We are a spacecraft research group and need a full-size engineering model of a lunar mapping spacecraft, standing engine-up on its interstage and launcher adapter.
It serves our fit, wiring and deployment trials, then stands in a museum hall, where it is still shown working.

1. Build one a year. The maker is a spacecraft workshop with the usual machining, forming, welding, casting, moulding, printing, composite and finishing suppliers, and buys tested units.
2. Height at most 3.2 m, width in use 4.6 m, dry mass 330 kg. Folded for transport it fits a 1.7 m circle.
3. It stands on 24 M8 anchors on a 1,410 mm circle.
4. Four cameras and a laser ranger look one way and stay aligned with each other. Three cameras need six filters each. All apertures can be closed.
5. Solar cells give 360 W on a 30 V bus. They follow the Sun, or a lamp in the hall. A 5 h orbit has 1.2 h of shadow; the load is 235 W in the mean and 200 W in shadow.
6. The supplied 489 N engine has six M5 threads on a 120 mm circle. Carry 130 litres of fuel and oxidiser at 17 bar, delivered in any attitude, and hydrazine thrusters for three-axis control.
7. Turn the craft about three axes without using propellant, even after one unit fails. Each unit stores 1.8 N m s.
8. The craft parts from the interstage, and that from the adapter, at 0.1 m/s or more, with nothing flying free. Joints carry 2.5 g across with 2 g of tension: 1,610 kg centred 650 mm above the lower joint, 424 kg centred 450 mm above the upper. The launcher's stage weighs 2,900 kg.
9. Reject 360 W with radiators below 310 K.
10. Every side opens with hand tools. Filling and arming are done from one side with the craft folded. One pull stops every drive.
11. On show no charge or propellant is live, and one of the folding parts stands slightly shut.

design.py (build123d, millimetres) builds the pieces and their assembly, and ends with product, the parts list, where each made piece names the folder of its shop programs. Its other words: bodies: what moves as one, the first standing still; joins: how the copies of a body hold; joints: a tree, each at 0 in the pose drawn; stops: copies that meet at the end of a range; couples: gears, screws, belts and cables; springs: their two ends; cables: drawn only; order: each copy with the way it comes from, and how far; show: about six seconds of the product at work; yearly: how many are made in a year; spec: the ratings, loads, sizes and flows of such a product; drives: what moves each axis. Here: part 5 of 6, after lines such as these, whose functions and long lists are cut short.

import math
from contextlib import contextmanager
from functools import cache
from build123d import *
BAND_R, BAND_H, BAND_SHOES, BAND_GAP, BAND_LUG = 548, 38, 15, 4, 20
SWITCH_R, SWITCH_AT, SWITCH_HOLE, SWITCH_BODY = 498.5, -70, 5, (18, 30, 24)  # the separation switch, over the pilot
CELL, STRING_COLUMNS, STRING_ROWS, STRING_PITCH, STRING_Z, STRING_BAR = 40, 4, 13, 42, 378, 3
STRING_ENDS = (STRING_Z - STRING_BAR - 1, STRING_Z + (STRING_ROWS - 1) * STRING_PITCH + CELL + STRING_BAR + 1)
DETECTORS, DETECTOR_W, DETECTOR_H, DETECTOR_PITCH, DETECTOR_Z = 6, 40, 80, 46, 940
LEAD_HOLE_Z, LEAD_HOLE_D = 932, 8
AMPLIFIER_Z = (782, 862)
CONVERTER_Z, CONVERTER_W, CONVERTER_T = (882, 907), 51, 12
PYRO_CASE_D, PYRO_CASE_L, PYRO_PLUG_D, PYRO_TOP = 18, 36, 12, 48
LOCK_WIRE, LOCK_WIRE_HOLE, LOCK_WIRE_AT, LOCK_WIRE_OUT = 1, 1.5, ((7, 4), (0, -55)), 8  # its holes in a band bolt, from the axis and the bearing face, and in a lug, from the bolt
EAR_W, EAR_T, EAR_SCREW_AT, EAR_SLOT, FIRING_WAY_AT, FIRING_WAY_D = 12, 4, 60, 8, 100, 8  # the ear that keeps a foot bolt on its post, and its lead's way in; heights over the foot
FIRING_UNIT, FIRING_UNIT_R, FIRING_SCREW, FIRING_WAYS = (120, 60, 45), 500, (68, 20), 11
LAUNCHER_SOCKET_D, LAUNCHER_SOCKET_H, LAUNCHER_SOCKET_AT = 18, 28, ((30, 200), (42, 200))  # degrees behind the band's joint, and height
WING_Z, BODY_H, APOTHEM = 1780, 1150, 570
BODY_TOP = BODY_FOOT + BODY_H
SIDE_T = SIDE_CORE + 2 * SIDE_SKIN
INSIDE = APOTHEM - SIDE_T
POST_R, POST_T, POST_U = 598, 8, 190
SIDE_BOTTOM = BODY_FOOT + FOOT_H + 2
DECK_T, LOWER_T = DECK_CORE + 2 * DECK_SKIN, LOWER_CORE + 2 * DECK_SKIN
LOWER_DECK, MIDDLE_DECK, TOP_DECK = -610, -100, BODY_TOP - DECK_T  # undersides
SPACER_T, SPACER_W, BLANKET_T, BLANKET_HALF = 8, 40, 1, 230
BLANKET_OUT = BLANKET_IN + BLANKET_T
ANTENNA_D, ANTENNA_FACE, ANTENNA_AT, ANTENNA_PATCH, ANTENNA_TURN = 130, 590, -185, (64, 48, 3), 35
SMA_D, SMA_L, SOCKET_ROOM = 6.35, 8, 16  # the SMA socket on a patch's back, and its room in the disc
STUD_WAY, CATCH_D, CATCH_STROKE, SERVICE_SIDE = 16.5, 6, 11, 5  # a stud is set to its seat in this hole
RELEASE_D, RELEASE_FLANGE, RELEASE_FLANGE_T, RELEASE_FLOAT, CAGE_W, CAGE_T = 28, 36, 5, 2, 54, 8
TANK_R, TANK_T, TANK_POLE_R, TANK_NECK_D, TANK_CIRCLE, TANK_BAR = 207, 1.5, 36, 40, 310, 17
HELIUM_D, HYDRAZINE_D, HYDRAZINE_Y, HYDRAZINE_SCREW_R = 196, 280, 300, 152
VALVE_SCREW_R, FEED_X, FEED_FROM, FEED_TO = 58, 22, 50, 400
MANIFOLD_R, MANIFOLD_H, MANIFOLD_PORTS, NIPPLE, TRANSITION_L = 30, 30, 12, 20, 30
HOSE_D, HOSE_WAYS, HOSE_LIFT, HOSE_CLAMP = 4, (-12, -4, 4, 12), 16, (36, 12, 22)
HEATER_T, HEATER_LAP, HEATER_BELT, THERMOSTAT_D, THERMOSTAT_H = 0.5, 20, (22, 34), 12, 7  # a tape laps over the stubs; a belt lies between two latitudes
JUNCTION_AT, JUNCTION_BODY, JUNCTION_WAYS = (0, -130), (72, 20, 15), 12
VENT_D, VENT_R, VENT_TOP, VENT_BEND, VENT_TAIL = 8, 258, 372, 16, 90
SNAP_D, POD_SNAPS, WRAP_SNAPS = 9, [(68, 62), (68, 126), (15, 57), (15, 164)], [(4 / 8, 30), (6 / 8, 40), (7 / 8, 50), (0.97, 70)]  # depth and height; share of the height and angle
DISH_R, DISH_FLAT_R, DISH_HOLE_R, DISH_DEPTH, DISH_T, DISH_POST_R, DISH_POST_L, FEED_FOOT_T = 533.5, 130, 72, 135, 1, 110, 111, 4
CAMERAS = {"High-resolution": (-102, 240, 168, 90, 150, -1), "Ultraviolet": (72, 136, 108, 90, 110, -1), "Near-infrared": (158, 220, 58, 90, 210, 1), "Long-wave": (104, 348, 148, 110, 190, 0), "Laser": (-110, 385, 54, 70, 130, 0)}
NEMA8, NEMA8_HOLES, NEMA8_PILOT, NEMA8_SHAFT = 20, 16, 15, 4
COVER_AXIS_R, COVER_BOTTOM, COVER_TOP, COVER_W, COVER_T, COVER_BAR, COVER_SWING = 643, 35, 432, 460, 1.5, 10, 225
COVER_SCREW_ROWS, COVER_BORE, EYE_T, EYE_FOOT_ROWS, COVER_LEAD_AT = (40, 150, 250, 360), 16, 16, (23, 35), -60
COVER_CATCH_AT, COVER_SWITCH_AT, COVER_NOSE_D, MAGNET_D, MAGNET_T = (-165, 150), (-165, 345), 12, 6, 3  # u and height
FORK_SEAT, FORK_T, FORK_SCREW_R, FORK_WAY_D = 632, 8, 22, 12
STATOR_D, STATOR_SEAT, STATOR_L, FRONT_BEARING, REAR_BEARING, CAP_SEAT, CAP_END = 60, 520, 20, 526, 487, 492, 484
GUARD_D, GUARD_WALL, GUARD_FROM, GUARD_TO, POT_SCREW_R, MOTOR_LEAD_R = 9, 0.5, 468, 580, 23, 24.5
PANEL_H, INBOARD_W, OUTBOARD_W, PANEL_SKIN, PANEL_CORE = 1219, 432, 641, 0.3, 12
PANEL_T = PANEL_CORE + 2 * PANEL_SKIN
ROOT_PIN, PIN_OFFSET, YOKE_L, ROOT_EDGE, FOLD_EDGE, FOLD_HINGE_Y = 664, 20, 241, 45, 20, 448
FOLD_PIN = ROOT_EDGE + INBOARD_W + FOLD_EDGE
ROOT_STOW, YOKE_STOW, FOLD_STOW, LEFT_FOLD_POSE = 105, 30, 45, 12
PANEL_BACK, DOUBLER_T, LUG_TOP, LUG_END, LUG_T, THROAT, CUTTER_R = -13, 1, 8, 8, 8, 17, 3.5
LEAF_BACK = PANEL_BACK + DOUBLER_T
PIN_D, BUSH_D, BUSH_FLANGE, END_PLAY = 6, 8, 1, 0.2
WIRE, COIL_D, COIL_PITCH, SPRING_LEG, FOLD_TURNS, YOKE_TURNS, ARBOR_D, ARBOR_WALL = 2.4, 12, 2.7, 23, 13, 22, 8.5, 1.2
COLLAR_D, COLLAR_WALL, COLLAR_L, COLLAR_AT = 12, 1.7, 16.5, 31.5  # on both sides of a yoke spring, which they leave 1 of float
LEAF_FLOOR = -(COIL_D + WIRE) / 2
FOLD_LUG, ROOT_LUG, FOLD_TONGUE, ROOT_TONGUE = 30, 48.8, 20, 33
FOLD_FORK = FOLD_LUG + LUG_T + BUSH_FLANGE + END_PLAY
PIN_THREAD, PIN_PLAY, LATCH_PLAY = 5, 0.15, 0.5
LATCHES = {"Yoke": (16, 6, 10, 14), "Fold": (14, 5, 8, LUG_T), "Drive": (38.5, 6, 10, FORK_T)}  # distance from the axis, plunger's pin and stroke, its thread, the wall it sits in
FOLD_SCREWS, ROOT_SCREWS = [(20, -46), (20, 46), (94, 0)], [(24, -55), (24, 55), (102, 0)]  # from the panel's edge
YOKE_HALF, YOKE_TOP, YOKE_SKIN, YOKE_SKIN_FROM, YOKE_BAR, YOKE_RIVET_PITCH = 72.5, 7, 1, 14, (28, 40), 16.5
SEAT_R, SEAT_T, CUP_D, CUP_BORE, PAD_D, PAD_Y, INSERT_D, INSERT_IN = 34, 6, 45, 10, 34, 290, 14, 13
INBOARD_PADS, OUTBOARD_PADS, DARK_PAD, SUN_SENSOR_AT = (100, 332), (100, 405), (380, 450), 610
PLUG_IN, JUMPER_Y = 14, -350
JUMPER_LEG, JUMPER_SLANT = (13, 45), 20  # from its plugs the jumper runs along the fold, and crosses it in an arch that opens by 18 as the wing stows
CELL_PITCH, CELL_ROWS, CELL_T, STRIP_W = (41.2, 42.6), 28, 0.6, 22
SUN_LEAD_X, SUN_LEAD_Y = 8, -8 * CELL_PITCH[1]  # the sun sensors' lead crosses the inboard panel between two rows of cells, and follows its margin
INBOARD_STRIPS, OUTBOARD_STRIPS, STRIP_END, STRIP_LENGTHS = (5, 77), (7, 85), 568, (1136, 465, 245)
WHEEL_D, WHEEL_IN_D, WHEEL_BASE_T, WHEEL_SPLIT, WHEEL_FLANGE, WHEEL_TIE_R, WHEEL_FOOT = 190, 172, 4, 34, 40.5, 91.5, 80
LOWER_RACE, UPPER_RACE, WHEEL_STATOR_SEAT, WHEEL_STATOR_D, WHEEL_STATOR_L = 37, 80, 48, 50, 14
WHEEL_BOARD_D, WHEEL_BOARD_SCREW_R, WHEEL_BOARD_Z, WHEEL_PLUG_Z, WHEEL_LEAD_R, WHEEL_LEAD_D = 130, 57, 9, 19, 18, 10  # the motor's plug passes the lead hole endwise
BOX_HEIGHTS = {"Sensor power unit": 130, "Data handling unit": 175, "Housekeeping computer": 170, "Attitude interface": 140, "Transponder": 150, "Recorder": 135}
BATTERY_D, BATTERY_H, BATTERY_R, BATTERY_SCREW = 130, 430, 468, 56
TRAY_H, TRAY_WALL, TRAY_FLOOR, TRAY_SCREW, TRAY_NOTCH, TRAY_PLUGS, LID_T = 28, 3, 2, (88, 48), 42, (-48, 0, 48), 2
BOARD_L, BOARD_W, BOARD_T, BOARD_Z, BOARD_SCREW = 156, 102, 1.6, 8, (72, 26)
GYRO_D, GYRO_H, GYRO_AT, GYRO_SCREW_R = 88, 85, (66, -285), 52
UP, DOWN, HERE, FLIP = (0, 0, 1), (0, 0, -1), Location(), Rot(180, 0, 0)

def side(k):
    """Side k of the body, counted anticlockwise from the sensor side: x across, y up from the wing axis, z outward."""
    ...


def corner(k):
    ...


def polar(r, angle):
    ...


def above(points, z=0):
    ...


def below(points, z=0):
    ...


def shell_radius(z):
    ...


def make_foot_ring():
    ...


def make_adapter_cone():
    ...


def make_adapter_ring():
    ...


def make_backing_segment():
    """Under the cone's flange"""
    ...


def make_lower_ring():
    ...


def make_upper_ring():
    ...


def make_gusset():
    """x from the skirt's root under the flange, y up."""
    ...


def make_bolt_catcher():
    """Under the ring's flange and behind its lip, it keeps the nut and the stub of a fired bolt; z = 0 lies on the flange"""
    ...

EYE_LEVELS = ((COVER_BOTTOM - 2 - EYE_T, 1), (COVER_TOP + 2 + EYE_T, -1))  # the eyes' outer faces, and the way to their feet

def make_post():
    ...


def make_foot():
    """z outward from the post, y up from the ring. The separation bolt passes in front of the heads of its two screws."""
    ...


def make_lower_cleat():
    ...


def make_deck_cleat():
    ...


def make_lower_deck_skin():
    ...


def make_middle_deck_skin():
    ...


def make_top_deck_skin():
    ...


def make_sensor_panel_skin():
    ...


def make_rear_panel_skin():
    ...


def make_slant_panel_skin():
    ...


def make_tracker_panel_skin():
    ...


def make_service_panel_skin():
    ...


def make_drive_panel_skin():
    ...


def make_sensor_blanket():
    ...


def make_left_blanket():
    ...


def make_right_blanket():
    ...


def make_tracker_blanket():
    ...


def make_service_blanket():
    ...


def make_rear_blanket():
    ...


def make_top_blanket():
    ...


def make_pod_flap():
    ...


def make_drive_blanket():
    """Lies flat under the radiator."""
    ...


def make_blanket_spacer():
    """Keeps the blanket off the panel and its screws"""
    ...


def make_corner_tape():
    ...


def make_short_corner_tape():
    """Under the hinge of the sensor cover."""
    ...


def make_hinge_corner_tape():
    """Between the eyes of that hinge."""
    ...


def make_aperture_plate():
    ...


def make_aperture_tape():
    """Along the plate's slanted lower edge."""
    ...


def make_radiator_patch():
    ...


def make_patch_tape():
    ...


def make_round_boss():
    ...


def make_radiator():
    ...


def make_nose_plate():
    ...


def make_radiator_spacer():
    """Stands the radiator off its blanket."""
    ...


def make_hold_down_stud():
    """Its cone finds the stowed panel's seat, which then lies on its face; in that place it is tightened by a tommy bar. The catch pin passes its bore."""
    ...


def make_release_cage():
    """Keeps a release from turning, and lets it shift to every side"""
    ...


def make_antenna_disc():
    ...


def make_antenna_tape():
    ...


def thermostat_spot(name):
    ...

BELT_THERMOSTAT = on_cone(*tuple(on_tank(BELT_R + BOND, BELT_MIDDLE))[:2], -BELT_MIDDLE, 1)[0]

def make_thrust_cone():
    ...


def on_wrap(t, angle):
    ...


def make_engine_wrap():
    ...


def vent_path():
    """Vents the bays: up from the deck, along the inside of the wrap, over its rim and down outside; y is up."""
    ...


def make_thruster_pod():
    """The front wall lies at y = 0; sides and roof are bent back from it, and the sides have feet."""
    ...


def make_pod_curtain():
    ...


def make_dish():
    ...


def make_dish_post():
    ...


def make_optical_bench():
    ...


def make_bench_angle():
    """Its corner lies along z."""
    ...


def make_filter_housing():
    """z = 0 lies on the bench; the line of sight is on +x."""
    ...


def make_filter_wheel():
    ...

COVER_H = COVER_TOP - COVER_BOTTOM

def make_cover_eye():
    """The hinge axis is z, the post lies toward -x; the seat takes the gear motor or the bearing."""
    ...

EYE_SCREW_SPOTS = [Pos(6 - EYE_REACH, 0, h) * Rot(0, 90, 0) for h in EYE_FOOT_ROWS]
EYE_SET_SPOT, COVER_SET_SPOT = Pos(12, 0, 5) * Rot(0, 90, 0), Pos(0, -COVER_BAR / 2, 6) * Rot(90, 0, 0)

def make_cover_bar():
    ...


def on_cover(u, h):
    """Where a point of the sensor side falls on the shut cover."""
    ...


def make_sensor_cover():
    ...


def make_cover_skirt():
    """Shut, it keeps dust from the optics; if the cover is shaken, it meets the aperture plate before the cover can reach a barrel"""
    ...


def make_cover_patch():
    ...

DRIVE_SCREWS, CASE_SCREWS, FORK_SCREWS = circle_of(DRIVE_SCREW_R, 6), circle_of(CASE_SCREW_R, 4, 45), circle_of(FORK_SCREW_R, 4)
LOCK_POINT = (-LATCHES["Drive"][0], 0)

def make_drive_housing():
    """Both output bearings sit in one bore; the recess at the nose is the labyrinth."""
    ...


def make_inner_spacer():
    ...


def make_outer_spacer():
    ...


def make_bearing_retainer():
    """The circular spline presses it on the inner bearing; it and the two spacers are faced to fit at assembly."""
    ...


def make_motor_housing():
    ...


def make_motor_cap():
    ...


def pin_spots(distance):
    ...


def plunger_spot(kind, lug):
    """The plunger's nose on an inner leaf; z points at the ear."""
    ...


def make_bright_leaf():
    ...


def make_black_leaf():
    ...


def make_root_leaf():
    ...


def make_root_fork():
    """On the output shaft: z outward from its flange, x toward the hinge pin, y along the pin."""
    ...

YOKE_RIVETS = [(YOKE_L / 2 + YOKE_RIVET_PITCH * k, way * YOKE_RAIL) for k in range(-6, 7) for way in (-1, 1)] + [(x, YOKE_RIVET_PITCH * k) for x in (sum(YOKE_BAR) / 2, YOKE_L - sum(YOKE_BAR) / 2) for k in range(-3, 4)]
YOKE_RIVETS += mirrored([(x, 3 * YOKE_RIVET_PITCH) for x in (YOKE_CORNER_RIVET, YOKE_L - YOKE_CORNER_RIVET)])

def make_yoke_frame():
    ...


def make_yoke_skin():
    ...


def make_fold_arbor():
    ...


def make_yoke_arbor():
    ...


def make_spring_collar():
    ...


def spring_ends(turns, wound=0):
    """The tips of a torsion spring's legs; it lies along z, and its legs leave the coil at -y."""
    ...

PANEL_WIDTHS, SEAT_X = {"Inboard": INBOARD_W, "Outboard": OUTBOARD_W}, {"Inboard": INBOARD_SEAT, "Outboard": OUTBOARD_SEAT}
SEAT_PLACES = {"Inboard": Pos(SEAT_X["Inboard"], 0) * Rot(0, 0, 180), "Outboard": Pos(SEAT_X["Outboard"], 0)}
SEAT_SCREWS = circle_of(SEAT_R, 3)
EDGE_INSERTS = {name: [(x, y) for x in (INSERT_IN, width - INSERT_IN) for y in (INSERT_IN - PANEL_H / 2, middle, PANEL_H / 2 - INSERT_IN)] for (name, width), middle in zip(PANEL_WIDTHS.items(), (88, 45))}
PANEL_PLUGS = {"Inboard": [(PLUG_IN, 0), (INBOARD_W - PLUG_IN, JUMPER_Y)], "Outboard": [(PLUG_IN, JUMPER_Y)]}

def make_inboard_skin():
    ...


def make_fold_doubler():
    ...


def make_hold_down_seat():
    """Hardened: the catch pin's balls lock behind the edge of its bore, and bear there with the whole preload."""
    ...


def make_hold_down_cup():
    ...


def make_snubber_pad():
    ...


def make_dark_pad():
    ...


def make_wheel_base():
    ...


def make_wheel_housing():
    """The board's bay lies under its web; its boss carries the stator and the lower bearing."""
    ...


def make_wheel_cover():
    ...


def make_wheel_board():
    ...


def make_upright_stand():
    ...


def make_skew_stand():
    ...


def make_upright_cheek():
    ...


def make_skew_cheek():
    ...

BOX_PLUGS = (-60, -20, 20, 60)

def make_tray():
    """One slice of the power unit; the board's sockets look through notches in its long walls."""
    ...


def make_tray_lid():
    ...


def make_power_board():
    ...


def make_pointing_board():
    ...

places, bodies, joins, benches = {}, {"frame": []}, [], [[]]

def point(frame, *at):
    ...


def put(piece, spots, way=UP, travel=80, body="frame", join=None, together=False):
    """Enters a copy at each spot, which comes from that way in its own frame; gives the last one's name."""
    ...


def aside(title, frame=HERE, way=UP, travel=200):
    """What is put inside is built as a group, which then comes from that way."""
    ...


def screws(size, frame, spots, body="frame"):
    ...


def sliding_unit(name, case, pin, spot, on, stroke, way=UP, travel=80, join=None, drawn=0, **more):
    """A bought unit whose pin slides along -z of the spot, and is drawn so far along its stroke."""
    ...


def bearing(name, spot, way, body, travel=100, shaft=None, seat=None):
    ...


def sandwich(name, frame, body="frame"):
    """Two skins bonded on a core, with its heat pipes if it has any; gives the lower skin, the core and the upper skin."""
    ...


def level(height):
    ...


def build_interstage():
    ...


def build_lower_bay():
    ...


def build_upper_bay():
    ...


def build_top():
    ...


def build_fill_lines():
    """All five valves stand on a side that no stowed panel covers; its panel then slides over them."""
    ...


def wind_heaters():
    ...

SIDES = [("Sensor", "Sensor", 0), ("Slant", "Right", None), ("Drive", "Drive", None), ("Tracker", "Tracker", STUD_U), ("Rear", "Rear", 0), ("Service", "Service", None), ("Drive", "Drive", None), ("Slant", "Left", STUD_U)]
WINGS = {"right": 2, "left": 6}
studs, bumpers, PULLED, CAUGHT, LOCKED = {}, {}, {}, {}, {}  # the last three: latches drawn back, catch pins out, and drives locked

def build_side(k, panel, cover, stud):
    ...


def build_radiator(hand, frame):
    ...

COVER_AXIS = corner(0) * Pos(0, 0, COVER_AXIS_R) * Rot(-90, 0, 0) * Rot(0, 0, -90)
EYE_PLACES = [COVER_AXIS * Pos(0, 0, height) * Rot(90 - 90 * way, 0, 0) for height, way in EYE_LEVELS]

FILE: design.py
def build_cover():
    lower, upper = EYE_PLACES
    leaf_frame = COVER_AXIS * Pos(0, 0, COVER_BOTTOM) * Rot(0, 0, 112.5)
    bar = put("Cover bar", leaf_frame, (0, -1, 0), body="cover")
    motor = put("Cover motor", lower * Pos(0, 0, 10), DOWN, 40)
    shaft = put("Cover motor shaft", leaf_frame * Pos(0, 0, 8 - EYE_T) * Rot(0, 0, -90), body="cover", together=True)
    put("Set screw M3x4", lower * EYE_SET_SPOT, travel=10)
    put("Set screw M3x3", leaf_frame * COVER_SET_SPOT * Pos(0, 0, -0.5), travel=10, body="cover")
    # The pin is pressed in on the bench, to a stop in a hollow anvil under the inner ring; the pair then slides into eye and bar, in epoxy
    with aside("cover pivot", leaf_frame, travel=50):
        race = bearing("Cover bearing", upper * Pos(0, 0, 5), DOWN, "cover", 30, seat=("glue", "Cover eye-2"))[1]
        joins.append([put("Cover pin", leaf_frame * Pos(0, 0, COVER_H - 14), DOWN, 30, body="cover", join=("press", race)), bar, "glue"])
    face = leaf_frame * Pos(0, -COVER_BAR / 2, 0) * Rot(90, 0, 0)
    with aside("sensor cover", face, travel=80):
        door = put("Sensor cover", face, body="cover")
        put("Cover striker", face * Pos(on_cover(*COVER_CATCH_AT)), DOWN, 10, "cover", ("glue", door))
    screws("Button screw M4x10", face, above([(0, h) for h in COVER_SCREW_ROWS], COVER_T), "cover")
    for piece, where in (("Cover patch", (0, 0)), ("Cover skirt", (0, 0)), ("Cover magnet", on_cover(*COVER_SWITCH_AT))):
        put(piece, face * Pos(*where, COVER_T), body="cover", join=("glue", door))
    stops.append({"joint": "cover", "at": -COVER_SWING, "between": [door, "Cover release-1"]})
    joints.append({"name": "cover", "type": "hinge", "on": "frame", "moves": "cover", "at": point(leaf_frame, 0, 0, 0), "axis": [0, 0, 1], "range": [-COVER_SWING, 0]})
    drives.append({"joint": "cover", "by": [motor, shaft], "rated": 0.3, "peak": 0.45, "speed": 20, "brake": False})


def build_skin(top_core, top_skin):
    sheets = [build_side(k, *row) for k, row in enumerate(SIDES)]
    for eye in EYE_PLACES:
        put("Cover eye", eye, (1, 0, 0))
        screws("Cap screw M4x12", eye, EYE_SCREW_SPOTS)
    for k, piece, height in [(0, "Short corner tape", SIDE_BOTTOM), (0, "Hinge corner tape", COVER_BOTTOM)] + [(k, "Corner tape", SIDE_BOTTOM) for k in range(1, 8)]:
        put(piece, corner(k) * Pos(0, height, BLANKET_OUT / math.cos(math.pi / 8)) * Rot(-90, 0, 0), (0, -1, 0), join=("glue", sheets[k], sheets[(k + 1) % 8]))
    for hand, k in WINGS.items():
        build_radiator(hand, side(k))
    build_cover()
    over = level(BODY_TOP)
    sheet = put("Top blanket", over, travel=640, join=("glue", top_skin))
    vent = over * Pos(-VENT_R, 0) * Rot(90, 0, 0)
    line = put("Vent line", vent, (0, 1, 0), 23, join=("glue", top_core))
    put("Vent nozzle", vent * Location(Plane(vent_path() @ 1, z_dir=vent_path() % 1)), travel=25, join=("glue", line))
    for half in [over * Pos(0, 0, BLANKET_T) * Rot(0, 0, turn) for turn in (0, 180)]:
        wrap = put("Engine wrap", half, (0, 1, 0), 60, join=("glue", sheet))
        put("Snap", [half * on_wrap(*where) for where in WRAP_SNAPS], travel=10, join=("glue", wrap))


def fit_leaf(piece, hinge, skin_name, body):
    """A leaf on its doubler; the hinge's x points into the panel."""
    edge, points, doubler, lug = (ROOT_EDGE, ROOT_SCREWS, "Root doubler", ROOT_LUG) if piece == "Root leaf" else (FOLD_EDGE, FOLD_SCREWS, "Fold doubler", FOLD_LUG)
    put(doubler, hinge * Pos(edge, 0, PANEL_BACK), body=body, join=("glue", skin_name))
    name = put(piece, hinge, body=body)
    screws("Cap screw M4x16", hinge * Pos(edge, 0), above(points, LEAF_FLOOR), body)
    if piece != "Bright leaf":
        put("Hinge bush", [hinge * spot for spot in pin_spots(lug + LUG_T)], travel=20, body=body, join=("press", name))
    return name


def build_panel(name, frame, body):
    """Gives its back skin and its hold-down seat."""
    front, core, back = sandwich(name, frame, body)
    at_back = lambda points: [frame * spot for spot in above(points, PANEL_T)]
    at_front = lambda points, lift=0: [frame * spot for spot in below(points, -lift)]
    put("Edge insert", [frame * spot for spot in above(EDGE_INSERTS[name])], body=body, join=("glue", core))
    put("Snubber pad", at_back([(x, way * PAD_Y) for x in (INBOARD_PADS if name == "Inboard" else OUTBOARD_PADS) for way in (-1, 1)]), body=body, join=("glue", back))
    seat = put("Hold-down seat", frame * SEAT_PLACES[name] * Pos(0, 0, PANEL_T), body=body)
    screws("Button screw M3x16", frame * SEAT_PLACES[name], above(SEAT_SCREWS, PANEL_T + SEAT_T), body)
    cells = put(name + " cells", frame, DOWN, body=body, join=("glue", front))
    put("Hold-down cup", at_front([(SEAT_X[name], 0)]), body=body, join=("glue", front))
    put("Panel plug", at_front(PANEL_PLUGS[name]), body=body, join=("glue", front))
    count, pitch = INBOARD_STRIPS if name == "Inboard" else OUTBOARD_STRIPS
    whole, long, short = STRIP_LENGTHS
    for k in range(count):
        x, broken = PANEL_WIDTHS[name] / 2 + (k - (count - 1) / 2) * pitch, k == 2 if name == "Inboard" else 0 < k < 4
        for length, way in ((long, -1), (long if name == "Inboard" else short, 1)) if broken else ((whole, 0),):
            put(f"Amber strip {length}", at_front([(x, way * (STRIP_END - length / 2))], CELL_T), body=body, join=("glue", cells))
    if name == "Outboard":
        put("Dark pad", at_back([(DARK_PAD[0], way * DARK_PAD[1]) for way in (-1, 1)]), body=body, join=("glue", back))
        for spots, skin_name in ((at_back, back), (at_front, front)):
            put("Sun sensor", spots([(SUN_SENSOR_AT, 0)]), body=body, join=("glue", skin_name))
    return back, seat


def fit_spring(kind, piece, hinge, inner, outer, wound=0):
    frame = hinge * Rot(90, 0, 0)
    with aside(f"{kind.lower()} spring {len(springs) + 1}", hinge, (1, 0, 0), 60):
        put(kind + " arbor", frame, body=inner)
        name = put(piece, frame, travel=120, body=inner)
        if kind == "Yoke":
            put("Spring collar", [frame * turn * Pos(0, 0, COLLAR_AT) for turn in (HERE, FLIP)], travel=20, body=inner)
    first, last = spring_ends(FOLD_TURNS if kind == "Fold" else YOKE_TURNS, wound)
    springs.append({"copy": name, "from": [inner, point(frame, *first)], "to": [outer, point(frame, *last)]})


def fit_pin(piece, hinge, half, body):
    put(piece, hinge * Rot(90, 0, 0), travel=2 * half + 20, body=body)
    put("Dome nut M5", [hinge * spot for spot in pin_spots(half + PIN_PLAY)], travel=20, body=body)


def fit_latch(name, kind, hinge, on, riding=None):
    """The hinge's x points into the inner leaf. On a hinge that stands ajar the pin rides on the ear until that opens."""
    _, stroke, _, wall = LATCHES[kind]
    spot = hinge * plunger_spot(kind, FOLD_LUG if kind == "Fold" else ROOT_LUG)
    ajar = {"drawn": stroke - BUSH_FLANGE - END_PLAY, "after": riding} if riding else {}
    pin, PULLED[name] = sliding_unit(name, kind + " plunger", kind + " plunger pin", spot, on, stroke, way=DOWN, travel=wall + stroke + 1, **ajar)
    return name, pin


def wing_frames(hand):
    """The root, yoke and fold hinges, and the fold as its outboard panel stands."""
    root = side(WINGS[hand]) * Pos(PIN_OFFSET, 0, ROOT_PIN) * Location(Plane((0, 0, 0), x_dir=UP, z_dir=(1, 0, 0)))
    fold = root * Pos(YOKE_L + FOLD_PIN, 0)
    return root, root * Pos(YOKE_L, 0), fold, fold * Rot(0, -LEFT_FOLD_POSE * (hand == "left"), 0)


def build_wing(hand):
    root, knee, fold, tip = wing_frames(hand)
    hub, yoke, inboard, outboard = (f"{hand} {link}" for link in ("root", "yoke", "inboard", "outboard"))
    pose, flange = LEFT_FOLD_POSE * (hand == "left"), side(WINGS[hand]) * Pos(0, 0, FORK_SEAT)
    fork = put("Root fork", flange, body=hub)
    screws("Cap screw M4x14", flange, above(FORK_SCREWS, FORK_T), hub)
    put("Fork grommet", flange * Pos(0, 0, FORK_T), travel=10, body=hub, join=("glue", fork))
    put("Hinge bush", [root * spot for spot in pin_spots(ROOT_LUG + LUG_T)], travel=20, body=hub, join=("press", fork))
    lock, stroke = hand + " drive lock", LATCHES["Drive"][1]
    sliding_unit(lock, "Drive plunger", "Drive plunger pin", flange * Pos(LOCK_POINT) * FLIP, hub, stroke, DOWN, 20, drawn=stroke)
    LOCKED[lock] = -stroke
    fit_spring("Yoke", "Yoke spring", root, hub, yoke)
    with aside(yoke, root, (1, 0, 0), 60):
        frame = put("Yoke frame", root, body=yoke)
        put("Yoke skin", root * Pos(0, 0, LEAF_BACK - YOKE_SKIN), DOWN, body=yoke)
        yoke_back = put("Yoke skin", root * Pos(0, 0, YOKE_TOP), body=yoke)
        put("Rivet 3x21", [root * spot for spot in above(YOKE_RIVETS, YOKE_TOP + YOKE_SKIN)], travel=30, body=yoke)
    fit_pin("Yoke pin", root, YOKE_HALF, yoke)
    fit_spring("Yoke", "Yoke spring", knee, yoke, inboard)
    with aside(inboard, root, (1, 0, 0), 60):
        back, inboard_seat = build_panel("Inboard", knee * Pos(ROOT_EDGE, 0, PANEL_BACK - PANEL_T), inboard)
        root_leaf = fit_leaf("Root leaf", knee, back, inboard)
        bright = [fit_leaf("Bright leaf", fold * Pos(0, way * FOLD_HINGE_Y) * Rot(0, 0, 180), back, inboard) for way in (-1, 1)]
    fit_pin("Yoke pin", knee, YOKE_HALF, yoke)
    for way in (-1, 1):
        fit_spring("Fold", "Wound fold spring" if pose else "Fold spring", fold * Pos(0, way * FOLD_HINGE_Y), inboard, outboard, pose)
    with aside(outboard, tip, (1, 0, 0), 60):
        back, outboard_seat = build_panel("Outboard", tip * Pos(FOLD_EDGE, 0, PANEL_BACK - PANEL_T), outboard)
        black = [fit_leaf("Black leaf", tip * Pos(0, way * FOLD_HINGE_Y), back, outboard) for way in (-1, 1)]
    for way in (-1, 1):
        fit_pin("Fold pin", fold * Pos(0, way * FOLD_HINGE_Y), FOLD_FORK + LUG_T, inboard)
    root_latch = fit_latch(hand + " root latch", "Yoke", root * Rot(0, 0, 180), hub)
    yoke_latch = fit_latch(hand + " yoke latch", "Yoke", knee, inboard)
    fold_latches = [fit_latch(f"{hand} {end} latch", "Fold", tip * Pos(0, way * FOLD_HINGE_Y), outboard, pose and {hand + " fold": -pose}) for end, way in (("upper", -1), ("lower", 1))]
    k, first, stowed = WINGS[hand], {lock: LOCKED[lock]}, {}
    for name, on, moves, hinge, start, swing, latches, opened, shut in (
        ("root hinge", hub, yoke, root, 0, ROOT_STOW, [root_latch], [frame, fork], [yoke_back, bumpers[hand]]),
        ("yoke hinge", yoke, inboard, knee, 0, YOKE_STOW, [yoke_latch], [frame, root_leaf], [inboard_seat, studs[k + 1]]),
        ("fold", inboard, outboard, fold * Pos(0, FOLD_HINGE_Y), -pose, FOLD_STOW, fold_latches, [bright[1], black[1]], [outboard_seat, studs[(k + 2) % 8]]),
    ):
        joint = {"name": f"{hand} {name}", "type": "hinge", "on": on, "moves": moves, "at": point(hinge, 0, 0, 0), "axis": [0, 0, 1], "range": [start, start + swing]}
        first |= {latch: PULLED[latch] for latch, _ in latches if not start}
        joints.append(joint | {"after": dict(first)} | ({"posed": True} if start else {"holds_by": [latches[-1][1], opened[0]]}))
        stops.extend([{"joint": joint["name"], "at": start, "between": opened}, {"joint": joint["name"], "at": start + swing, "between": shut}])
        first[joint["name"]] = stowed[joint["name"]] = start + swing
    return stowed


joints, stops, couples, drives, springs = [], [], [], [], []
build_interstage()
build_lower_bay()
build_upper_bay()
top_deck = build_top()
build_fill_lines()
wind_heaters()
build_skin(*top_deck)
STOWED = build_wing("right") | build_wing("left")

OPEN, LATCHED, RELEASED = ({joint["name"]: joint["range"][0] for joint in joints if joint["name"] in names} for names in (STOWED, PULLED, CAUGHT))
UNLOCKED = dict.fromkeys(LOCKED, 0)
FOLDS_FREED = {f"catch {(k + 2) % 8}": 0 for k in WINGS.values()}
FOLDS_OPEN = {name: angle for name, angle in OPEN.items() if name.endswith("fold")}


# ---- Harness

BEND_RADIUS, BOX_WAYS, WIRING, COAX, HOSE, FIRING = 3.6, 7, "#e8e4d8 plastic", "#b98a5a plastic", "stainless steel", "#8c8e90 plastic"  # radius in diameters
ways_used = {}


def cable(d, *stretches, finish=WIRING):
    """A cable round corners; each stretch is a body and the corners that it holds, or None and those of a slack loop."""
    corners = [(body, Vector(p)) for body, points in stretches for p in points]
    ways = [(b - a).normalized() for (_, a), (_, b) in zip(corners, corners[1:])]
    through = [(*corners[0], ways[0])]
    for (body, p), first, second in zip(corners[1:], ways, ways[1:]):
        reach = BEND_RADIUS * d * math.tan(math.radians(first.get_angle(second)) / 2)
        through += [(body, p - first * reach, first), (body, p + second * reach, second)] if reach > 0.1 else [(body, p, first)]
    through.append((*corners[-1], ways[-1]))
    return {"d": d, "finish": finish, "through": [[body, [round(v, 2) for v in p], [round(v, 4) for v in way]] for body, p, way in through if body]}


def points(frame, *corners):
    return [point(frame, *corner) for corner in corners]


def outlet(frame, straight=22):
    """A lead leaves along z."""
    return points(frame, (0, 0, 0), (0, 0, straight))


def on(piece, copy=1):
    return places[piece][copy - 1]


def end_of(piece, copy, z, x=0, y=0, straight=22):
    return outlet(on(piece, copy) * Pos(x, y, z) * (FLIP if z <= 0 else HERE), straight)


def flank_of(piece, copy, r, z, angle):
    return outlet(on(piece, copy) * Rot(0, 0, angle) * Pos(r, 0, z) * Rot(0, 90, 0))


def socket(box, copy=1):
    """The next free way of a box's sockets."""
    k = ways_used[box, copy] = ways_used.get((box, copy), -1) + 1
    return end_of(box, copy, BOX_HEIGHTS[box] + 10, BOX_PLUGS[k % 4], 7.5 * (k // 4 - (BOX_WAYS - 1) / 2))


def tray_socket(tray, k, across=0):
    """Sockets 0 to 2 face the middle of the body, 3 to 5 its wall."""
    way = 1 if k < 3 else -1
    return outlet(on("Tray", tray) * Pos(TRAY_PLUGS[k % 3] + across, way * (BOARD_W / 2 - 3), BOARD_Z + BOARD_T + 4) * Rot(-way * 90, 0, 0), 32)


def lead(d, start, end, *way, finish=WIRING):
    return cable(d, ("frame", [*start, *way, *end[::-1]]), finish=finish)


def wing_cables(hand, start, *way):
    """Through the hollow drive, with a loop at each hinge; then the jumper at the fold, the sun sensors' leads, and both poles of the cells."""
    root, knee, fold, tip = wing_frames(hand)
    hub, yoke, inboard, outboard = (f"{hand} {link}" for link in ("root", "yoke", "inboard", "outboard"))
    drive, line, plug_z, reach = side(WINGS[hand]), -PIN_OFFSET, PANEL_BACK - PANEL_T - 4.5, FOLD_EDGE + PLUG_IN
    inner, outer = (hinge * Pos(edge, 0, PANEL_BACK - PANEL_T) for hinge, edge in ((knee, ROOT_EDGE), (tip, FOLD_EDGE)))
    bore_x, bore_y = EDGE_INSERTS["Outboard"][4]
    plugs = ((inboard, inner, PLUG_IN, 0, 1), (inboard, inner, INBOARD_W - PLUG_IN, JUMPER_Y, -1), (outboard, outer, PLUG_IN, JUMPER_Y, 1))
    poles = [(body, points(panel, (x + 8 * way, y + pole, -1.2), (x + 38 * way, y + pole, -1.2))) for body, panel, x, y, way in plugs for pole in (-7, 7)]
    arch = [(reach, up) for up in JUMPER_LEG] + [(reach - JUMPER_SLANT, JUMPER_LEG[1] + JUMPER_SLANT)]
    rising, falling = ([point(hinge, way * x, JUMPER_Y - up, plug_z) for x, up in arch] for hinge, way in ((fold, -1), (tip, 1)))
    return [
        cable(5, ("frame", [*start, *way, *points(drive, (0, 0, GUARD_FROM - 25))]), (hub, points(drive, (0, 0, FORK_SEAT)) + points(root, (-2, 0, line))), (None, points(root, (-2, 55, line), (70, 55, line))),
              (yoke, points(root, (70, 0, line)) + points(knee, (-45, 0, line))), (None, points(knee, (-45, 45, line), (8, 45, plug_z))), (inboard, points(knee, (8, 0, plug_z), (ROOT_EDGE + PLUG_IN - 8, 0, plug_z))), finish="#8c8e90 plastic"),
        cable(4, (inboard, rising[:2]), (None, [rising[2], falling[2]]), (outboard, falling[1::-1]), finish="black plastic"),
        cable(1.5, (outboard, points(outer, (SUN_SENSOR_AT + 14, -17, -2), (SUN_SENSOR_AT + 14, JUMPER_Y, -2), (PLUG_IN + 8, JUMPER_Y, -2))), finish="black plastic"),
        cable(1.5, (inboard, points(inner, (INBOARD_W - PLUG_IN - 8, SUN_LEAD_Y, -2), (SUN_LEAD_X, SUN_LEAD_Y, -2), (SUN_LEAD_X, -13, -2))), finish="black plastic"),
        cable(1, (outboard, points(outer, (bore_x, 17, -4), (bore_x, bore_y, -4), (bore_x, bore_y, PANEL_T + 4), (bore_x, 17, PANEL_T + 4))), finish="black plastic"),
        *[cable(1.2, pole, finish="black plastic") for pole in poles],
    ]


def wheel_leads(frame):
    """From the socket to the board, and from the board to the stator; each has a loop, so that it can be plugged with the housing lifted."""
    top, inner, z = WHEEL_BOARD_Z + BOARD_T + 3, WHEEL_D / 2 - 13, LOWER_RACE - 10
    return [cable(2.5, ("frame", points(frame, (0, inner, WHEEL_PLUG_Z), (0, inner - 9, WHEEL_PLUG_Z), (-50, 56, z - 5), (-74, 0, z), (-58, -20, z), (-58, 34, z + 2), (-28, 68, top + 2), (-6, 69, top), (0, 60, top)))),
            cable(2.5, ("frame", points(frame, (0, -WHEEL_LEAD_R, top + 3), (0, -WHEEL_LEAD_R, z), (30, -62, z), (66, -20, z), (36, 6, z - 3), (0, -WHEEL_LEAD_R + 2.6, z - 3), (0, -WHEEL_LEAD_R + 2.6, WHEEL_STATOR_SEAT))))]


def through_shell(x, z, lift, inward, top):
    """From a fitting on the interstage through its lead hole, and down to the top of a unit inside."""
    r = shell_radius(LEAD_HOLE_Z)
    return cable(1, ("frame", [(x, -shell_radius(z) - lift, z), (x, -r - 3, LEAD_HOLE_Z), (x, inward - r, LEAD_HOLE_Z), (x, inward - r, top)]), finish="black plastic")


def converter_lead(x):
    y = 9 - shell_radius(CONVERTER_Z[0])
    return cable(1, ("frame", [(x, y, CONVERTER_Z[0]), (x, y, AMPLIFIER_Z[1])]), finish="black plastic")


def firing_way(k):
    length, width, height = FIRING_UNIT
    return end_of("Firing unit", 1, height + 10, (k + 0.5 - FIRING_WAYS / 2) * (length - 12) / FIRING_WAYS, -width / 4, straight=14)


def firing_lead(way, passed):
    """From the firing unit along the walls, to the right or left past so many posts, through the next post and down to its bolt."""
    k, lift = (SERVICE_SIDE + way * passed - (way < 0)) % 8, LOWER_DECK + LOWER_T + FIRING_UNIT[2] + 30 + 5 * passed
    start = firing_way((FIRING_WAYS - 1) / 2 + way * ((FIRING_WAYS - 1) / 2 - passed))[0]
    walls = [point(side(SERVICE_SIDE + way * n), u, lift, INSIDE - 14) for n in range(passed + 1) for u in (-way * 150, way * 150)][1:]
    inlet = points(on("Foot separation bolt", k + 1), (0, 55, FIRING_WAY_AT), (0, 0, FIRING_WAY_AT), (0, 0, PYRO_TOP))
    return cable(3, ("frame", [start, (*start[:2], WING_Z + lift), *walls, *inlet]), finish=FIRING)


def lock_wires(copy, way):
    """From each end of a band bolt over to the hole in its lug."""
    bolt, top, out = on("Band separation bolt", copy), -BAND_H / 2, way * LOCK_WIRE_OUT
    ends = zip(LOCK_WIRE_AT, (-BAND_LUG / 2, -BAND_GAP - 1.5 * BAND_LUG))
    return [cable(LOCK_WIRE, ("frame", points(bolt, (x, 0, z), (x, top, z), (out, top, lug), (out, 0, lug))), finish=HOSE) for (x, z), lug in ends]


def clamped(way, *clamps):
    """Through the same way of these hose clamps."""
    return [p for copy in clamps for p in points(on("Hose clamp", copy), (HOSE_WAYS[way], -28, HOSE_LIFT), (HOSE_WAYS[way], 28, HOSE_LIFT))]


SENSORS, DATA, COMPUTER, ATTITUDE = "Sensor power unit", "Data handling unit", "Housekeeping computer", "Attitude interface"
COVER_LEAD = points(corner(0), (0, EYE_LEVELS[0][0] - 52, COVER_AXIS_R), (0, COVER_LEAD_AT, COVER_AXIS_R), (0, COVER_LEAD_AT, POST_R - 30))
camera = lambda name: end_of(name + " head", 1, CAMERAS[name][4] + 46)
antenna = lambda copy: outlet(on("Antenna disc", copy) * Pos(0, 0, ANTENNA_FACE - APOTHEM - SMA_L) * FLIP, 66 - SMA_L)
motor = lambda copy: outlet(on("Drive stator", copy) * Pos(0, MOTOR_LEAD_R, STATOR_SEAT - STATOR_L) * FLIP, 40)
release = lambda copy, angle: flank_of("Hold-down release", copy, RELEASE_D / 2, 22, angle)
turn_on = lambda k: end_of("Turn-on plug", 1, -SIDE_T - 14, *polar(4.5, 120 * k), straight=18)
amplifier = lambda x: outlet(Pos(x, 18 - shell_radius(AMPLIFIER_Z[1]), AMPLIFIER_Z[1]))
hydrazine = lambda k: end_of("Transition joint", k + 1, TRANSITION_L)
arming = lambda k: end_of("Arming plug", 1, -SIDE_T - 14, *polar(4.5, 120 * k), straight=18)
umbilical = lambda way: end_of("Umbilical socket", 1, -SIDE_T - 14, 0, 4 * way, straight=18)
junction = lambda k: end_of("Heater junction", 1, JUNCTION_BODY[2], (k + 0.5 - JUNCTION_WAYS / 2) * JUNCTION_BODY[0] / JUNCTION_WAYS)
belt = lambda copy, across=0: outlet(on("Tank heater", copy) * BELT_THERMOSTAT * Pos(across, 0, THERMOSTAT_H), 12)
tape = lambda name, copy=1, across=0: outlet(on(name + " heater", copy) * thermostat_spot(name) * Pos(across, 0, THERMOSTAT_H), 12)
warmed = lambda fluid: flank_of(fluid + " fill valve", 1, 9, -15, 90)

# Each cable is a bundle with its return; lacing, tie mounts and the shells of the plugs are left out
# Supply: one unregulated bus of 30 V (24 to 36), 23.3 A with all loads on. The wings' 26 strings give 12.5 A; the battery (15 Ah, fused at 30 A) carries peaks and shadow.
# Always on, 150 W: computer 20, attitude interface 15, trackers 10, inertial units 20, wheels at steady speed 16, one transponder sending 35 and one listening 8, recorder 15, boards and wing drives 11.
#   Heaters take 50 W in the mean; sensors and data handling take 84 W over the lit side, 2 h of an orbit of 5 h. That is 234 W or 7.8 A in the mean, and 39 Ah an orbit;
#   3.83 h of sunlight bring 48 Ah, and the shadow draws 7.8 Ah from the battery.
# Battery and wings reach the bus only through the turn-on plug, which is the stop: with it pulled, every drive is off.
# External power (a ground supply of 34 V, limited to 10 A) comes through the umbilical socket onto the wings' contact of that plug, so the stop cuts it too; its return goes to the power board.
# The wing switches are on unless the controller or a bus over 35 V turns them off, so sunlight starts a dead bus.
# The battery's return goes straight to the power board, with the pressure and temperature lines by which that ends the charge.
# Power board, peak load and fuse of each branch: computer 0.7 A, 2 A; attitude and wheels 5.5 A, 10 A; valves and heaters 8.5 A, 12 A; wing drives and releases 2.4 A, 5 A;
#   radio and recorder 2.9 A, 7 A; sensors 3.3 A, 7 A, which it sheds when the battery is low. It has a serial line to the computer, and passes the sun sensors' lines on to that.
# Wing drives: 0.8 A a phase from the DRV8825 module of each pointing board, which makes its own 5 V, reads the potentiometer and fires two hold-down releases (0.4 A), the outboard one first.
#   A release has current only through three things in series: the arming plug; the board's high-side switch, which the computer closes by a contact of its own and
#   the separation switch holds open; and its firing transistor. The plug also links the separation switch, so a test plug without those links frees the wings on the stand.
# Separation: each bolt has two bridge wires of 1 ohm, and a lead of two shielded pairs. The launcher arms and fires the band's two bolts, 5 A a bridge, through the sockets on the adapter cone.
#   The firing unit fires the eight of the feet, 6 A a bridge or more, from its capacitors. It charges them with 0.2 A from the branch of the releases, while none of these is fired, and only through
#   its own link of the arming plug and an arming contact of the computer; the third pole of the separation switch keeps it safe until the band is parted. A second command fires it.
# Reaction wheels: 1 A at 30 V from the attitude interface to the L6235 bridge on each wheel's board, which makes its own 5 V and reads the Hall sensors.
#   That supply also holds in a relay on the board, which shorts the motor when the supply is cut; a diode between relay and bridge keeps the coasting motor from holding it in.
# Attitude interface: star trackers and inertial units (1 A in all); latch valves, engine and thruster valves (0.6 A each, six at a time);
#   in the same leads the heaters of thrusters, hydrazine tank and hoses (1.2 A) and of latch and engine valves (0.6 A); and through the heater junction those of
#   the tanks, the wet lines and their fill valves (3.1 A). Each has its thermostat, which closes at 283 K on hydrazine and at 273 K on the other propellants.
# Sensor power unit: cameras and laser (30 V, 1.6 A in all), filter motors (0.6 A) with their encoders, the cover's motor (0.25 A), release (0.4 A) and switch; images go on to the data handling unit.
# Transponders: coax to both patch antennas and the dish. Each has its own command and telemetry cable to the computer; only images pass the data handling unit, which is shed with the sensors.
# Interstage: the string feeds the amplifier through a converter; the detectors go to that amplifier, and it through the parting plug to a transponder.
cables = [
    lead(4, flank_of("Battery fuse", 1, 11, 16, 180), turn_on(0), (-487, 187, 1674), (-472, 205, 1709)),
    lead(4, turn_on(1), tray_socket(1, 0, 7.6), (-382, 336, 1801), (-264, 267, 1795)),
    lead(3, tray_socket(1, 0, 15.2), turn_on(2), (-264, 282, 1777)),
    lead(5, flank_of("Battery", 1, 14, BATTERY_H - 25, 180), tray_socket(1, 0, -5), (-475, 205, 1682), (-465, 196, 1721), (-319, 205, 1732)),
    lead(3, umbilical(-1), turn_on(2), (-406, 347, 1771)),
    lead(3, umbilical(1), tray_socket(1, 0, 1), (-364, 299, 1809), (-264, 245, 1791), (-275, 269, 1707)),
    *wing_cables("left", tray_socket(1, 2), (-426, 39, 1717)),
    *wing_cables("right", tray_socket(1, 1), (321, 105, 1714)),
    lead(4, tray_socket(1, 3), socket(COMPUTER), (-286, 437, 1724), (-205, 484, 1724), (-205, 476, 1452), (22, 471, 1460)),
    lead(5, tray_socket(1, 4, -8), socket(ATTITUDE), (-325, 381, 1791)),
    lead(5, tray_socket(1, 5, 5), socket(SENSORS), (-405, 343, 1796), (282, -384, 1898)),
    lead(5, tray_socket(1, 5, -5), socket("Transponder", 2), (-343, 414, 1728), (59, 473, 1782), (230, 380, 1895)),
    lead(5, socket("Transponder", 2), socket("Recorder"), (450, 240, 1890), (484, 194, 1660)),
    lead(5, socket("Recorder"), socket("Transponder", 1), (436, 328, 1488), (335, 426, 1509)),
    lead(5, socket(COMPUTER), socket(ATTITUDE), (56, 446, 1459), (189, 468, 1471), (214, 477, 1876)),
    lead(5, socket(SENSORS), socket(DATA), (214, -499, 1842), (194, -483, 1650), (100, -493, 1475)),
    lead(4, socket(COMPUTER), socket(DATA), (-20, 400, 1478), (20, 300, 1620), (80, 40, 1650), (80, -40, 1650), (20, -300, 1620)),
    lead(4, socket(DATA), socket("Recorder"), (286, -439, 1430), (419, -345, 1381)),
    # Wing drives and hold-down releases
    lead(3, tray_socket(1, 4, 7), tray_socket(2, 4)),
    lead(3, tray_socket(1, 4, 12), tray_socket(3, 4)),
    lead(4, socket(COMPUTER), tray_socket(2, 0), (-200, 470, 1478), (-202, 473, 1735), (-198, 324, 1745)),
    lead(4, socket(COMPUTER), tray_socket(3, 0), (-195, 487, 1477), (-189, 477, 1775), (-198, 329, 1770)),
    lead(4, tray_socket(2, 1), motor(1), (234, 116, 1709), (313, 96, 1746)),
    lead(4, tray_socket(3, 1), motor(2)),
    lead(3, tray_socket(2, 2), flank_of("Potentiometer", 1, 17, CAP_END - 6, -90), (366, 113, 1709)),
    lead(3, tray_socket(3, 2), flank_of("Potentiometer", 2, 17, CAP_END - 6, -90), (-395, 135, 1708)),
    lead(3, tray_socket(2, 3, -2.5), release(3, -90), (-216, 546, 1786)),
    lead(3, tray_socket(2, 3, 2.5), release(2, -90), (-234, 492, 1707), (299, 422, 1794)),
    lead(3, tray_socket(3, 3, 2.5), release(4, 180), (-425, 275, 1714), (-438, -259, 1726)),
    lead(3, tray_socket(3, 3, -2.5), release(1, 180), (-307, 402, 1802), (-63, -468, 1784)),
    lead(3, tray_socket(2, 5), arming(2)),
    lead(3, tray_socket(3, 5), arming(1)),
    lead(3, arming(0), end_of("Parting plug", 1, -LOWER_T - 11, -5), (-487, -188, 1711), (-475, -213, 1672), (-272, -391, 1581), (95, -514, 1412)),
    lead(3, end_of("Parting plug", 1, 30, 1, 6), end_of("Separation switch", 1, SWITCH_BODY[2]), (170, -535, 920)),
    # Attitude
    lead(4, socket(ATTITUDE), end_of("Wheel socket", 1, 14), (42, 259, 1996)),
    lead(4, socket(ATTITUDE), end_of("Wheel socket", 2, 14), (-81, 143, 2128)),
    lead(4, socket(ATTITUDE), end_of("Wheel socket", 3, 14)),
    lead(4, socket(ATTITUDE), end_of("Wheel socket", 4, 14), (-3, 325, 2043)),
    *[wire for frame in places["Wheel base"] for wire in wheel_leads(frame)],
    lead(4, socket(ATTITUDE), end_of("Star tracker", 1, -103), (64, 359, 2079)),
    lead(4, socket(ATTITUDE), end_of("Star tracker", 2, -103), (53, 357, 2046)),
    lead(4, socket(ATTITUDE), end_of("Inertial unit", 1, GYRO_H + 8), (29, 253, 2077)),
    lead(4, socket(ATTITUDE), end_of("Inertial unit", 2, GYRO_H + 8), (35, -193, 1832)),
    # Valves
    lead(3, socket(ATTITUDE), flank_of("Latch valves", 1, 46, 60, 90), (13, 204, 1963)),
    lead(3, socket(ATTITUDE), end_of("Main engine", 1, -100, FEED_X, 11), (65, 262, 2029)),
    lead(3, socket(ATTITUDE), end_of("Hydrazine tank", 1, HYDRAZINE_D + MANIFOLD_H), (-14, 298, 2043)),
    lead(2.5, socket(ATTITUDE), flank_of("Axial thruster", 1, 11, -55, 180), (-43, 271, 2064), (-6, 249, 2094)),
    lead(2.5, socket(ATTITUDE), flank_of("Axial thruster", 2, 11, -55, 0), (-62, 252, 2095)),
    lead(2.5, socket(ATTITUDE), flank_of("Axial thruster", 3, 11, -55, 90), (-17, 184, 2100)),
    lead(2.5, socket(ATTITUDE), flank_of("Axial thruster", 4, 11, -55, 90)),
    lead(2.5, socket(ATTITUDE), flank_of("Roll thruster", 1, 7, -35, 180), (-11, 249, 2059), (25, -401, 2152), (54, -482, 2248)),
    lead(2.5, socket(ATTITUDE), flank_of("Roll thruster", 2, 7, -35, 0), (31, 219, 2068), (29, -407, 2153), (48, -470, 2200)),
    lead(2.5, socket(ATTITUDE), flank_of("Roll thruster", 3, 7, -35, 180), (51, 345, 2061), (-64, 481, 2245)),
    lead(2.5, socket(ATTITUDE), flank_of("Roll thruster", 4, 7, -35, 0), (-105, 360, 2095), (-73, 488, 2241)),
    lead(2.5, socket(ATTITUDE), flank_of("Canted thruster", 1, 7, -42, 155), (26, -395, 2119), (45, -493, 2255)),
    lead(2.5, socket(ATTITUDE), flank_of("Canted thruster", 2, 7, -42, 155), (-39, 337, 2055), (-74, 469, 2225), (2, 521, 2382)),
    lead(2.5, socket(ATTITUDE), flank_of("Axial thruster", 5, 11, -55, 180), (80, 286, 2063)),
    lead(2.5, socket(ATTITUDE), flank_of("Axial thruster", 6, 11, -55, 45), (20, 186, 2082), (-49, -65, 2232)),
    # Heaters
    lead(3, socket(ATTITUDE), junction(11), (-22, 222, 2082), (25, -93, 1757)),
    lead(2, junction(8), tape("Tank line", 1), (110, -20, 1810)),
    lead(2, junction(3), tape("Tank line", 2), (-110, -20, 1810)),
    lead(2, junction(1), tape("Tank line", 3), (-71, -103, 1784)),
    lead(2, junction(9), tape("Tank line", 4), (82, -98, 1790)),
    lead(2, junction(5), tape("Feed line", 1)),
    lead(2, junction(7), tape("Feed line", 2)),
    lead(2, junction(6), tape("Fill line", 1, -2), (-39, 2, 1838)),
    lead(2, junction(4), tape("Oxidiser line", 1, -2), (-79, 14, 1862)),
    lead(2, junction(2), tape("Hydrazine line", 1, 2), (-170, 100, 1920)),
    lead(2, tape("Fill line", 1, 2), warmed("Fuel")),
    lead(2, tape("Oxidiser line", 1, 2), warmed("Oxidiser")),
    lead(2, tape("Hydrazine line", 1, -2), warmed("Hydrazine")),
    lead(2, junction(10), belt(8, -3), (466, -201, 1713), (472, -208, 1679)),
    lead(2, junction(0), belt(6, -3), (-466, -195, 1712), (-470, -206, 1677)),
    lead(2, belt(8), belt(2), (440, -240, 1580), (440, 240, 1580)),
    lead(2, belt(6), belt(4), (-370, -200, 1640), (-370, 200, 1640)),
    *[lead(2, belt(copy, 3), belt(copy - 1, 3), point(on("Tank heater", copy), TANK_R + 22, 0, 0)) for copy in (2, 4, 6, 8)],
    # Cameras, filter wheels and cover
    lead(5, socket(SENSORS), camera("High-resolution"), (45, -180, 1986)),
    lead(5, socket(SENSORS), camera("Ultraviolet"), (265, -224, 1954)),
    lead(5, socket(SENSORS), camera("Near-infrared"), (220, -91, 1949)),
    lead(5, socket(SENSORS), camera("Long-wave"), (171, -137, 2080)),
    lead(5, socket(SENSORS), camera("Laser"), (292, -312, 1868), (-30, -286, 2031), (-90, -186, 2138)),
    lead(3, socket(SENSORS), flank_of("Filter motor", 1, NEMA8 / 2, 22, 180), (-81, -321, 1870)),
    lead(3, socket(SENSORS), flank_of("Filter motor", 2, NEMA8 / 2, 22, 180), (17, -359, 1895)),
    lead(3, socket(SENSORS), flank_of("Filter motor", 3, NEMA8 / 2, 22, 180)),
    lead(3, socket(SENSORS), COVER_LEAD, (255, -323, 1898), finish="#c46a14 plastic"),
    lead(3, socket(SENSORS), flank_of("Cover release", 1, RELEASE_D / 2, 22, 90), (367, -276, 1894), (142, -418, 1867), (9, -462, 1860)),
    lead(2.5, socket(SENSORS), end_of("Cover switch", 1, -18), (214, -413, 1918), (-83, -497, 2111)),
    # Radio and interstage
    lead(4, socket("Transponder", 1), antenna(1), (25, 390, 1430), (35, 330, 1650), (92, 0, 1655), (30, -330, 1650), finish=COAX),
    lead(4, socket("Transponder", 2), antenna(2), (212, 488, 1896), (190, 481, 1616), (101, 549, 1589), finish=COAX),
    lead(4, socket("Transponder", 1), end_of("Dish feed", 1, -DISH_T - FEED_FOOT_T, straight=18), (-178, 476, 1455), (-200, 478, 1128), finish=COAX),
    lead(3, socket("Transponder", 1), end_of("Parting plug", 1, -LOWER_T - 11), (-10, 390, 1402), (20, 330, 1240), (90, 0, 1236), (138, -400, 1253)),
    lead(4, socket(COMPUTER), socket("Transponder", 1)),
    lead(4, socket(COMPUTER), socket("Transponder", 2), (168, 513, 1436), (206, 462, 1854)),
    lead(3, end_of("Parting plug", 1, 30, -4), amplifier(30)),
    lead(1.5, end_of("Parting plug", 1, 30, 6), amplifier(42), finish=HOSE),  # its lanyard
    *[through_shell(x, STRING_ENDS[1] - STRING_BAR, 1.6, 10, CONVERTER_Z[1]) for x in (-0.6, 0.6)],
    *[converter_lead(x) for x in (-10, 10)],
    *[through_shell(x, DETECTOR_Z - 2, 2.5, 24, AMPLIFIER_Z[1]) for x in (-1.8, 1.8)],  # the ribbon from one detector to the next is left out
    # Separation
    lead(3, tray_socket(1, 4, 15), firing_way(5), (-445, 280, 1770), (-483, 209, 1735), (-483, 209, 1640), (-425, 325, 1560)),
    lead(3, end_of("Arming plug", 1, -SIDE_T - 14, straight=18), firing_way(6), (-490, 197, 1735), (-490, 202, 1630), (-440, 310, 1550)),
    lead(3, socket(COMPUTER), firing_way(4), (-160, 465, 1400), (-340, 410, 1385)),
    *[firing_lead(way, passed) for way in (-1, 1) for passed in range(4)],
    *[lead(3, end_of("Band separation bolt", copy, PYRO_TOP, straight=120), flank_of("Launcher socket", copy, LAUNCHER_SOCKET_D / 2, 10, 180), *way, finish=FIRING)
      for copy, way in ((1, []), (2, [(*polar(576, angle), 250) for angle in range(32, 129, 16)]))],  # the second runs round the adapter cone
    *[wire for copy, way in ((1, -1), (2, 1)) for wire in lock_wires(copy, way)],
    lead(HOSE_D, hydrazine(1), end_of("Axial thruster", 1, -80), finish=HOSE),
    lead(HOSE_D, hydrazine(6), end_of("Axial thruster", 2, -80), finish=HOSE),
    lead(HOSE_D, hydrazine(7), end_of("Axial thruster", 3, -80), *clamped(1, 5, 6), (-240, -240, 2166), finish=HOSE),
    lead(HOSE_D, hydrazine(0), end_of("Axial thruster", 4, -80), *clamped(3, 1, 2), (241, -224, 2171), finish=HOSE),
    lead(HOSE_D, hydrazine(2), end_of("Axial thruster", 5, -80), (118, 343, 2074), finish=HOSE),
    lead(HOSE_D, hydrazine(8), end_of("Axial thruster", 6, -80), *clamped(2, 5, 6), finish=HOSE),
    lead(HOSE_D, hydrazine(9), end_of("Roll thruster", 1, -55), *clamped(0, 1, 2, 3, 4), (76, -478, 2233), finish=HOSE),
    lead(HOSE_D, hydrazine(10), end_of("Roll thruster", 2, -55), (122, 187, 2109), *clamped(1, 1, 2, 3, 4), (78, -482, 2232), finish=HOSE),
    lead(HOSE_D, hydrazine(3), end_of("Roll thruster", 3, -55), *clamped(0, 7), (-48, 475, 2235), (-39, 486, 2264), finish=HOSE),
    lead(HOSE_D, hydrazine(5), end_of("Roll thruster", 4, -55), *clamped(2, 7), (-64, 496, 2219), finish=HOSE),
    lead(HOSE_D, hydrazine(11), end_of("Canted thruster", 1, -55), *clamped(2, 1, 2, 3, 4), (62, -498, 2219), (58, -499, 2280), finish=HOSE),
    lead(HOSE_D, hydrazine(4), end_of("Canted thruster", 2, -55), (-48, 395, 2076), *clamped(1, 7), (-58, 475, 2229), finish=HOSE),
]


def copies(name, piece):
    return [spot * piece for spot in places[name]]


if __name__ == "__main__":
    assembly = Compound(children=[
        *copies("Pointing board", make_pointing_board()),  # Pointing board
        *copies("Power board", make_power_board()),  # Power board
        *copies("Wheel board", make_wheel_board()),  # Wheel board
        *copies("Corner tape", make_corner_tape()),  # Corner tape
        *copies("Patch tape", make_patch_tape()),  # Patch tape
        *copies("Aperture tape", make_aperture_tape()),  # Aperture tape
        *copies("Antenna tape", make_antenna_tape()),  # Antenna tape
        *copies("Hinge corner tape", make_hinge_corner_tape()),  # Hinge corner tape
        *copies("Short corner tape", make_short_corner_tape()),  # Short corner tape
        *copies("Fold arbor", make_fold_arbor()),  # Fold arbor
        *copies("Yoke arbor", make_yoke_arbor()),  # Yoke arbor
        *copies("Spring collar", make_spring_collar()),  # Spring collar
        *copies("Adapter cone", make_adapter_cone()),  # Adapter cone
        *copies("Aperture plate", make_aperture_plate()),  # Aperture plate
        *copies("Cover patch", make_cover_patch()),  # Cover patch
        *copies("Dish", make_dish()),  # Dish
        *copies("Drive panel skin", make_drive_panel_skin()),  # Drive panel skin
        *copies("Lower deck skin", make_lower_deck_skin()),  # Lower deck skin
        *copies("Middle deck skin", make_middle_deck_skin()),  # Middle deck skin
        *copies("Nose plate", make_nose_plate()),  # Nose plate
        *copies("Radiator", make_radiator()),  # Radiator
        *copies("Radiator patch", make_radiator_patch()),  # Radiator patch
        *copies("Rear panel skin", make_rear_panel_skin()),  # Rear panel skin
        *copies("Round boss", make_round_boss()),  # Round boss
        *copies("Sensor cover", make_sensor_cover()),  # Sensor cover
        *copies("Sensor panel skin", make_sensor_panel_skin()),  # Sensor panel skin
        *copies("Service panel skin", make_service_panel_skin()),  # Service panel skin
        *copies("Skew cheek", make_skew_cheek()),  # Skew cheek
        *copies("Skew stand", make_skew_stand()),  # Skew stand
        *copies("Slant panel skin", make_slant_panel_skin()),  # Slant panel skin
        *copies("Thrust cone", make_thrust_cone()),  # Thrust cone
        *copies("Thruster pod", make_thruster_pod()),  # Thruster pod
        *copies("Top deck skin", make_top_deck_skin()),  # Top deck skin
        *copies("Tracker panel skin", make_tracker_panel_skin()),  # Tracker panel skin
        *copies("Tray lid", make_tray_lid()),  # Tray lid
        *copies("Upright cheek", make_upright_cheek()),  # Upright cheek
        *copies("Upright stand", make_upright_stand()),  # Upright stand
        *copies("Yoke skin", make_yoke_skin()),  # Yoke skin
        *copies("Adapter ring", make_adapter_ring()),  # Adapter ring
        *copies("Antenna disc", make_antenna_disc()),  # Antenna disc
        *copies("Backing segment", make_backing_segment()),  # Backing segment
        *copies("Bearing retainer", make_bearing_retainer()),  # Bearing retainer
        *copies("Bench angle", make_bench_angle()),  # Bench angle
        *copies("Black leaf", make_black_leaf()),  # Black leaf
        *copies("Bolt catcher", make_bolt_catcher()),  # Bolt catcher
        *copies("Bright leaf", make_bright_leaf()),  # Bright leaf
        *copies("Cover bar", make_cover_bar()),  # Cover bar
        *copies("Cover eye", make_cover_eye()),  # Cover eye
        *copies("Deck cleat", make_deck_cleat()),  # Deck cleat
        *copies("Dish post", make_dish_post()),  # Dish post
        *copies("Drive housing", make_drive_housing()),  # Drive housing
        *copies("Filter housing", make_filter_housing()),  # Filter housing
        *copies("Filter wheel", make_filter_wheel()),  # Filter wheel
        *copies("Foot", make_foot()),  # Foot
        *copies("Foot ring", make_foot_ring()),  # Foot ring
        *copies("Gusset", make_gusset()),  # Gusset

        *copies("Hold-down cup", make_hold_down_cup()),  # Hold-down cup
        *copies("Hold-down seat", make_hold_down_seat()),  # Hold-down seat
        *copies("Hold-down stud", make_hold_down_stud()),  # Hold-down stud
        *copies("Inner spacer", make_inner_spacer()),  # Inner spacer
        *copies("Lower cleat", make_lower_cleat()),  # Lower cleat
        *copies("Lower ring", make_lower_ring()),  # Lower ring
        *copies("Motor cap", make_motor_cap()),  # Motor cap
        *copies("Motor housing", make_motor_housing()),  # Motor housing
        *copies("Optical bench", make_optical_bench()),  # Optical bench
        *copies("Outer spacer", make_outer_spacer()),  # Outer spacer
        *copies("Radiator spacer", make_radiator_spacer()),  # Radiator spacer
        *copies("Release cage", make_release_cage()),  # Release cage
        *copies("Root fork", make_root_fork()),  # Root fork
        *copies("Root leaf", make_root_leaf()),  # Root leaf
        *copies("Snubber pad", make_snubber_pad()),  # Snubber pad
        *copies("Tray", make_tray()),  # Tray
        *copies("Upper ring", make_upper_ring()),  # Upper ring
        *copies("Wheel base", make_wheel_base()),  # Wheel base
        *copies("Wheel cover", make_wheel_cover()),  # Wheel cover
        *copies("Wheel housing", make_wheel_housing()),  # Wheel housing
        *copies("Yoke frame", make_yoke_frame()),  # Yoke frame
        *copies("Post", make_post()),  # Post
        *copies("Drive blanket", make_drive_blanket()),  # Drive blanket
        *copies("Engine wrap", make_engine_wrap()),  # Engine wrap
        *copies("Left blanket", make_left_blanket()),  # Left blanket
        *copies("Pod curtain", make_pod_curtain()),  # Pod curtain
        *copies("Pod flap", make_pod_flap()),  # Pod flap
        *copies("Rear blanket", make_rear_blanket()),  # Rear blanket
        *copies("Right blanket", make_right_blanket()),  # Right blanket
        *copies("Sensor blanket", make_sensor_blanket()),  # Sensor blanket
        *copies("Service blanket", make_service_blanket()),  # Service blanket
        *copies("Top blanket", make_top_blanket()),  # Top blanket
        *copies("Tracker blanket", make_tracker_blanket()),  # Tracker blanket
        *copies("Blanket spacer", make_blanket_spacer()),  # Blanket spacer
        *copies("Cover skirt", make_cover_skirt()),  # Cover skirt
        *copies("Dark pad", make_dark_pad()),  # Dark pad
        *copies("Fold doubler", make_fold_doubler()),  # Fold doubler
        *copies("Inboard skin", make_inboard_skin()),  # Inboard skin
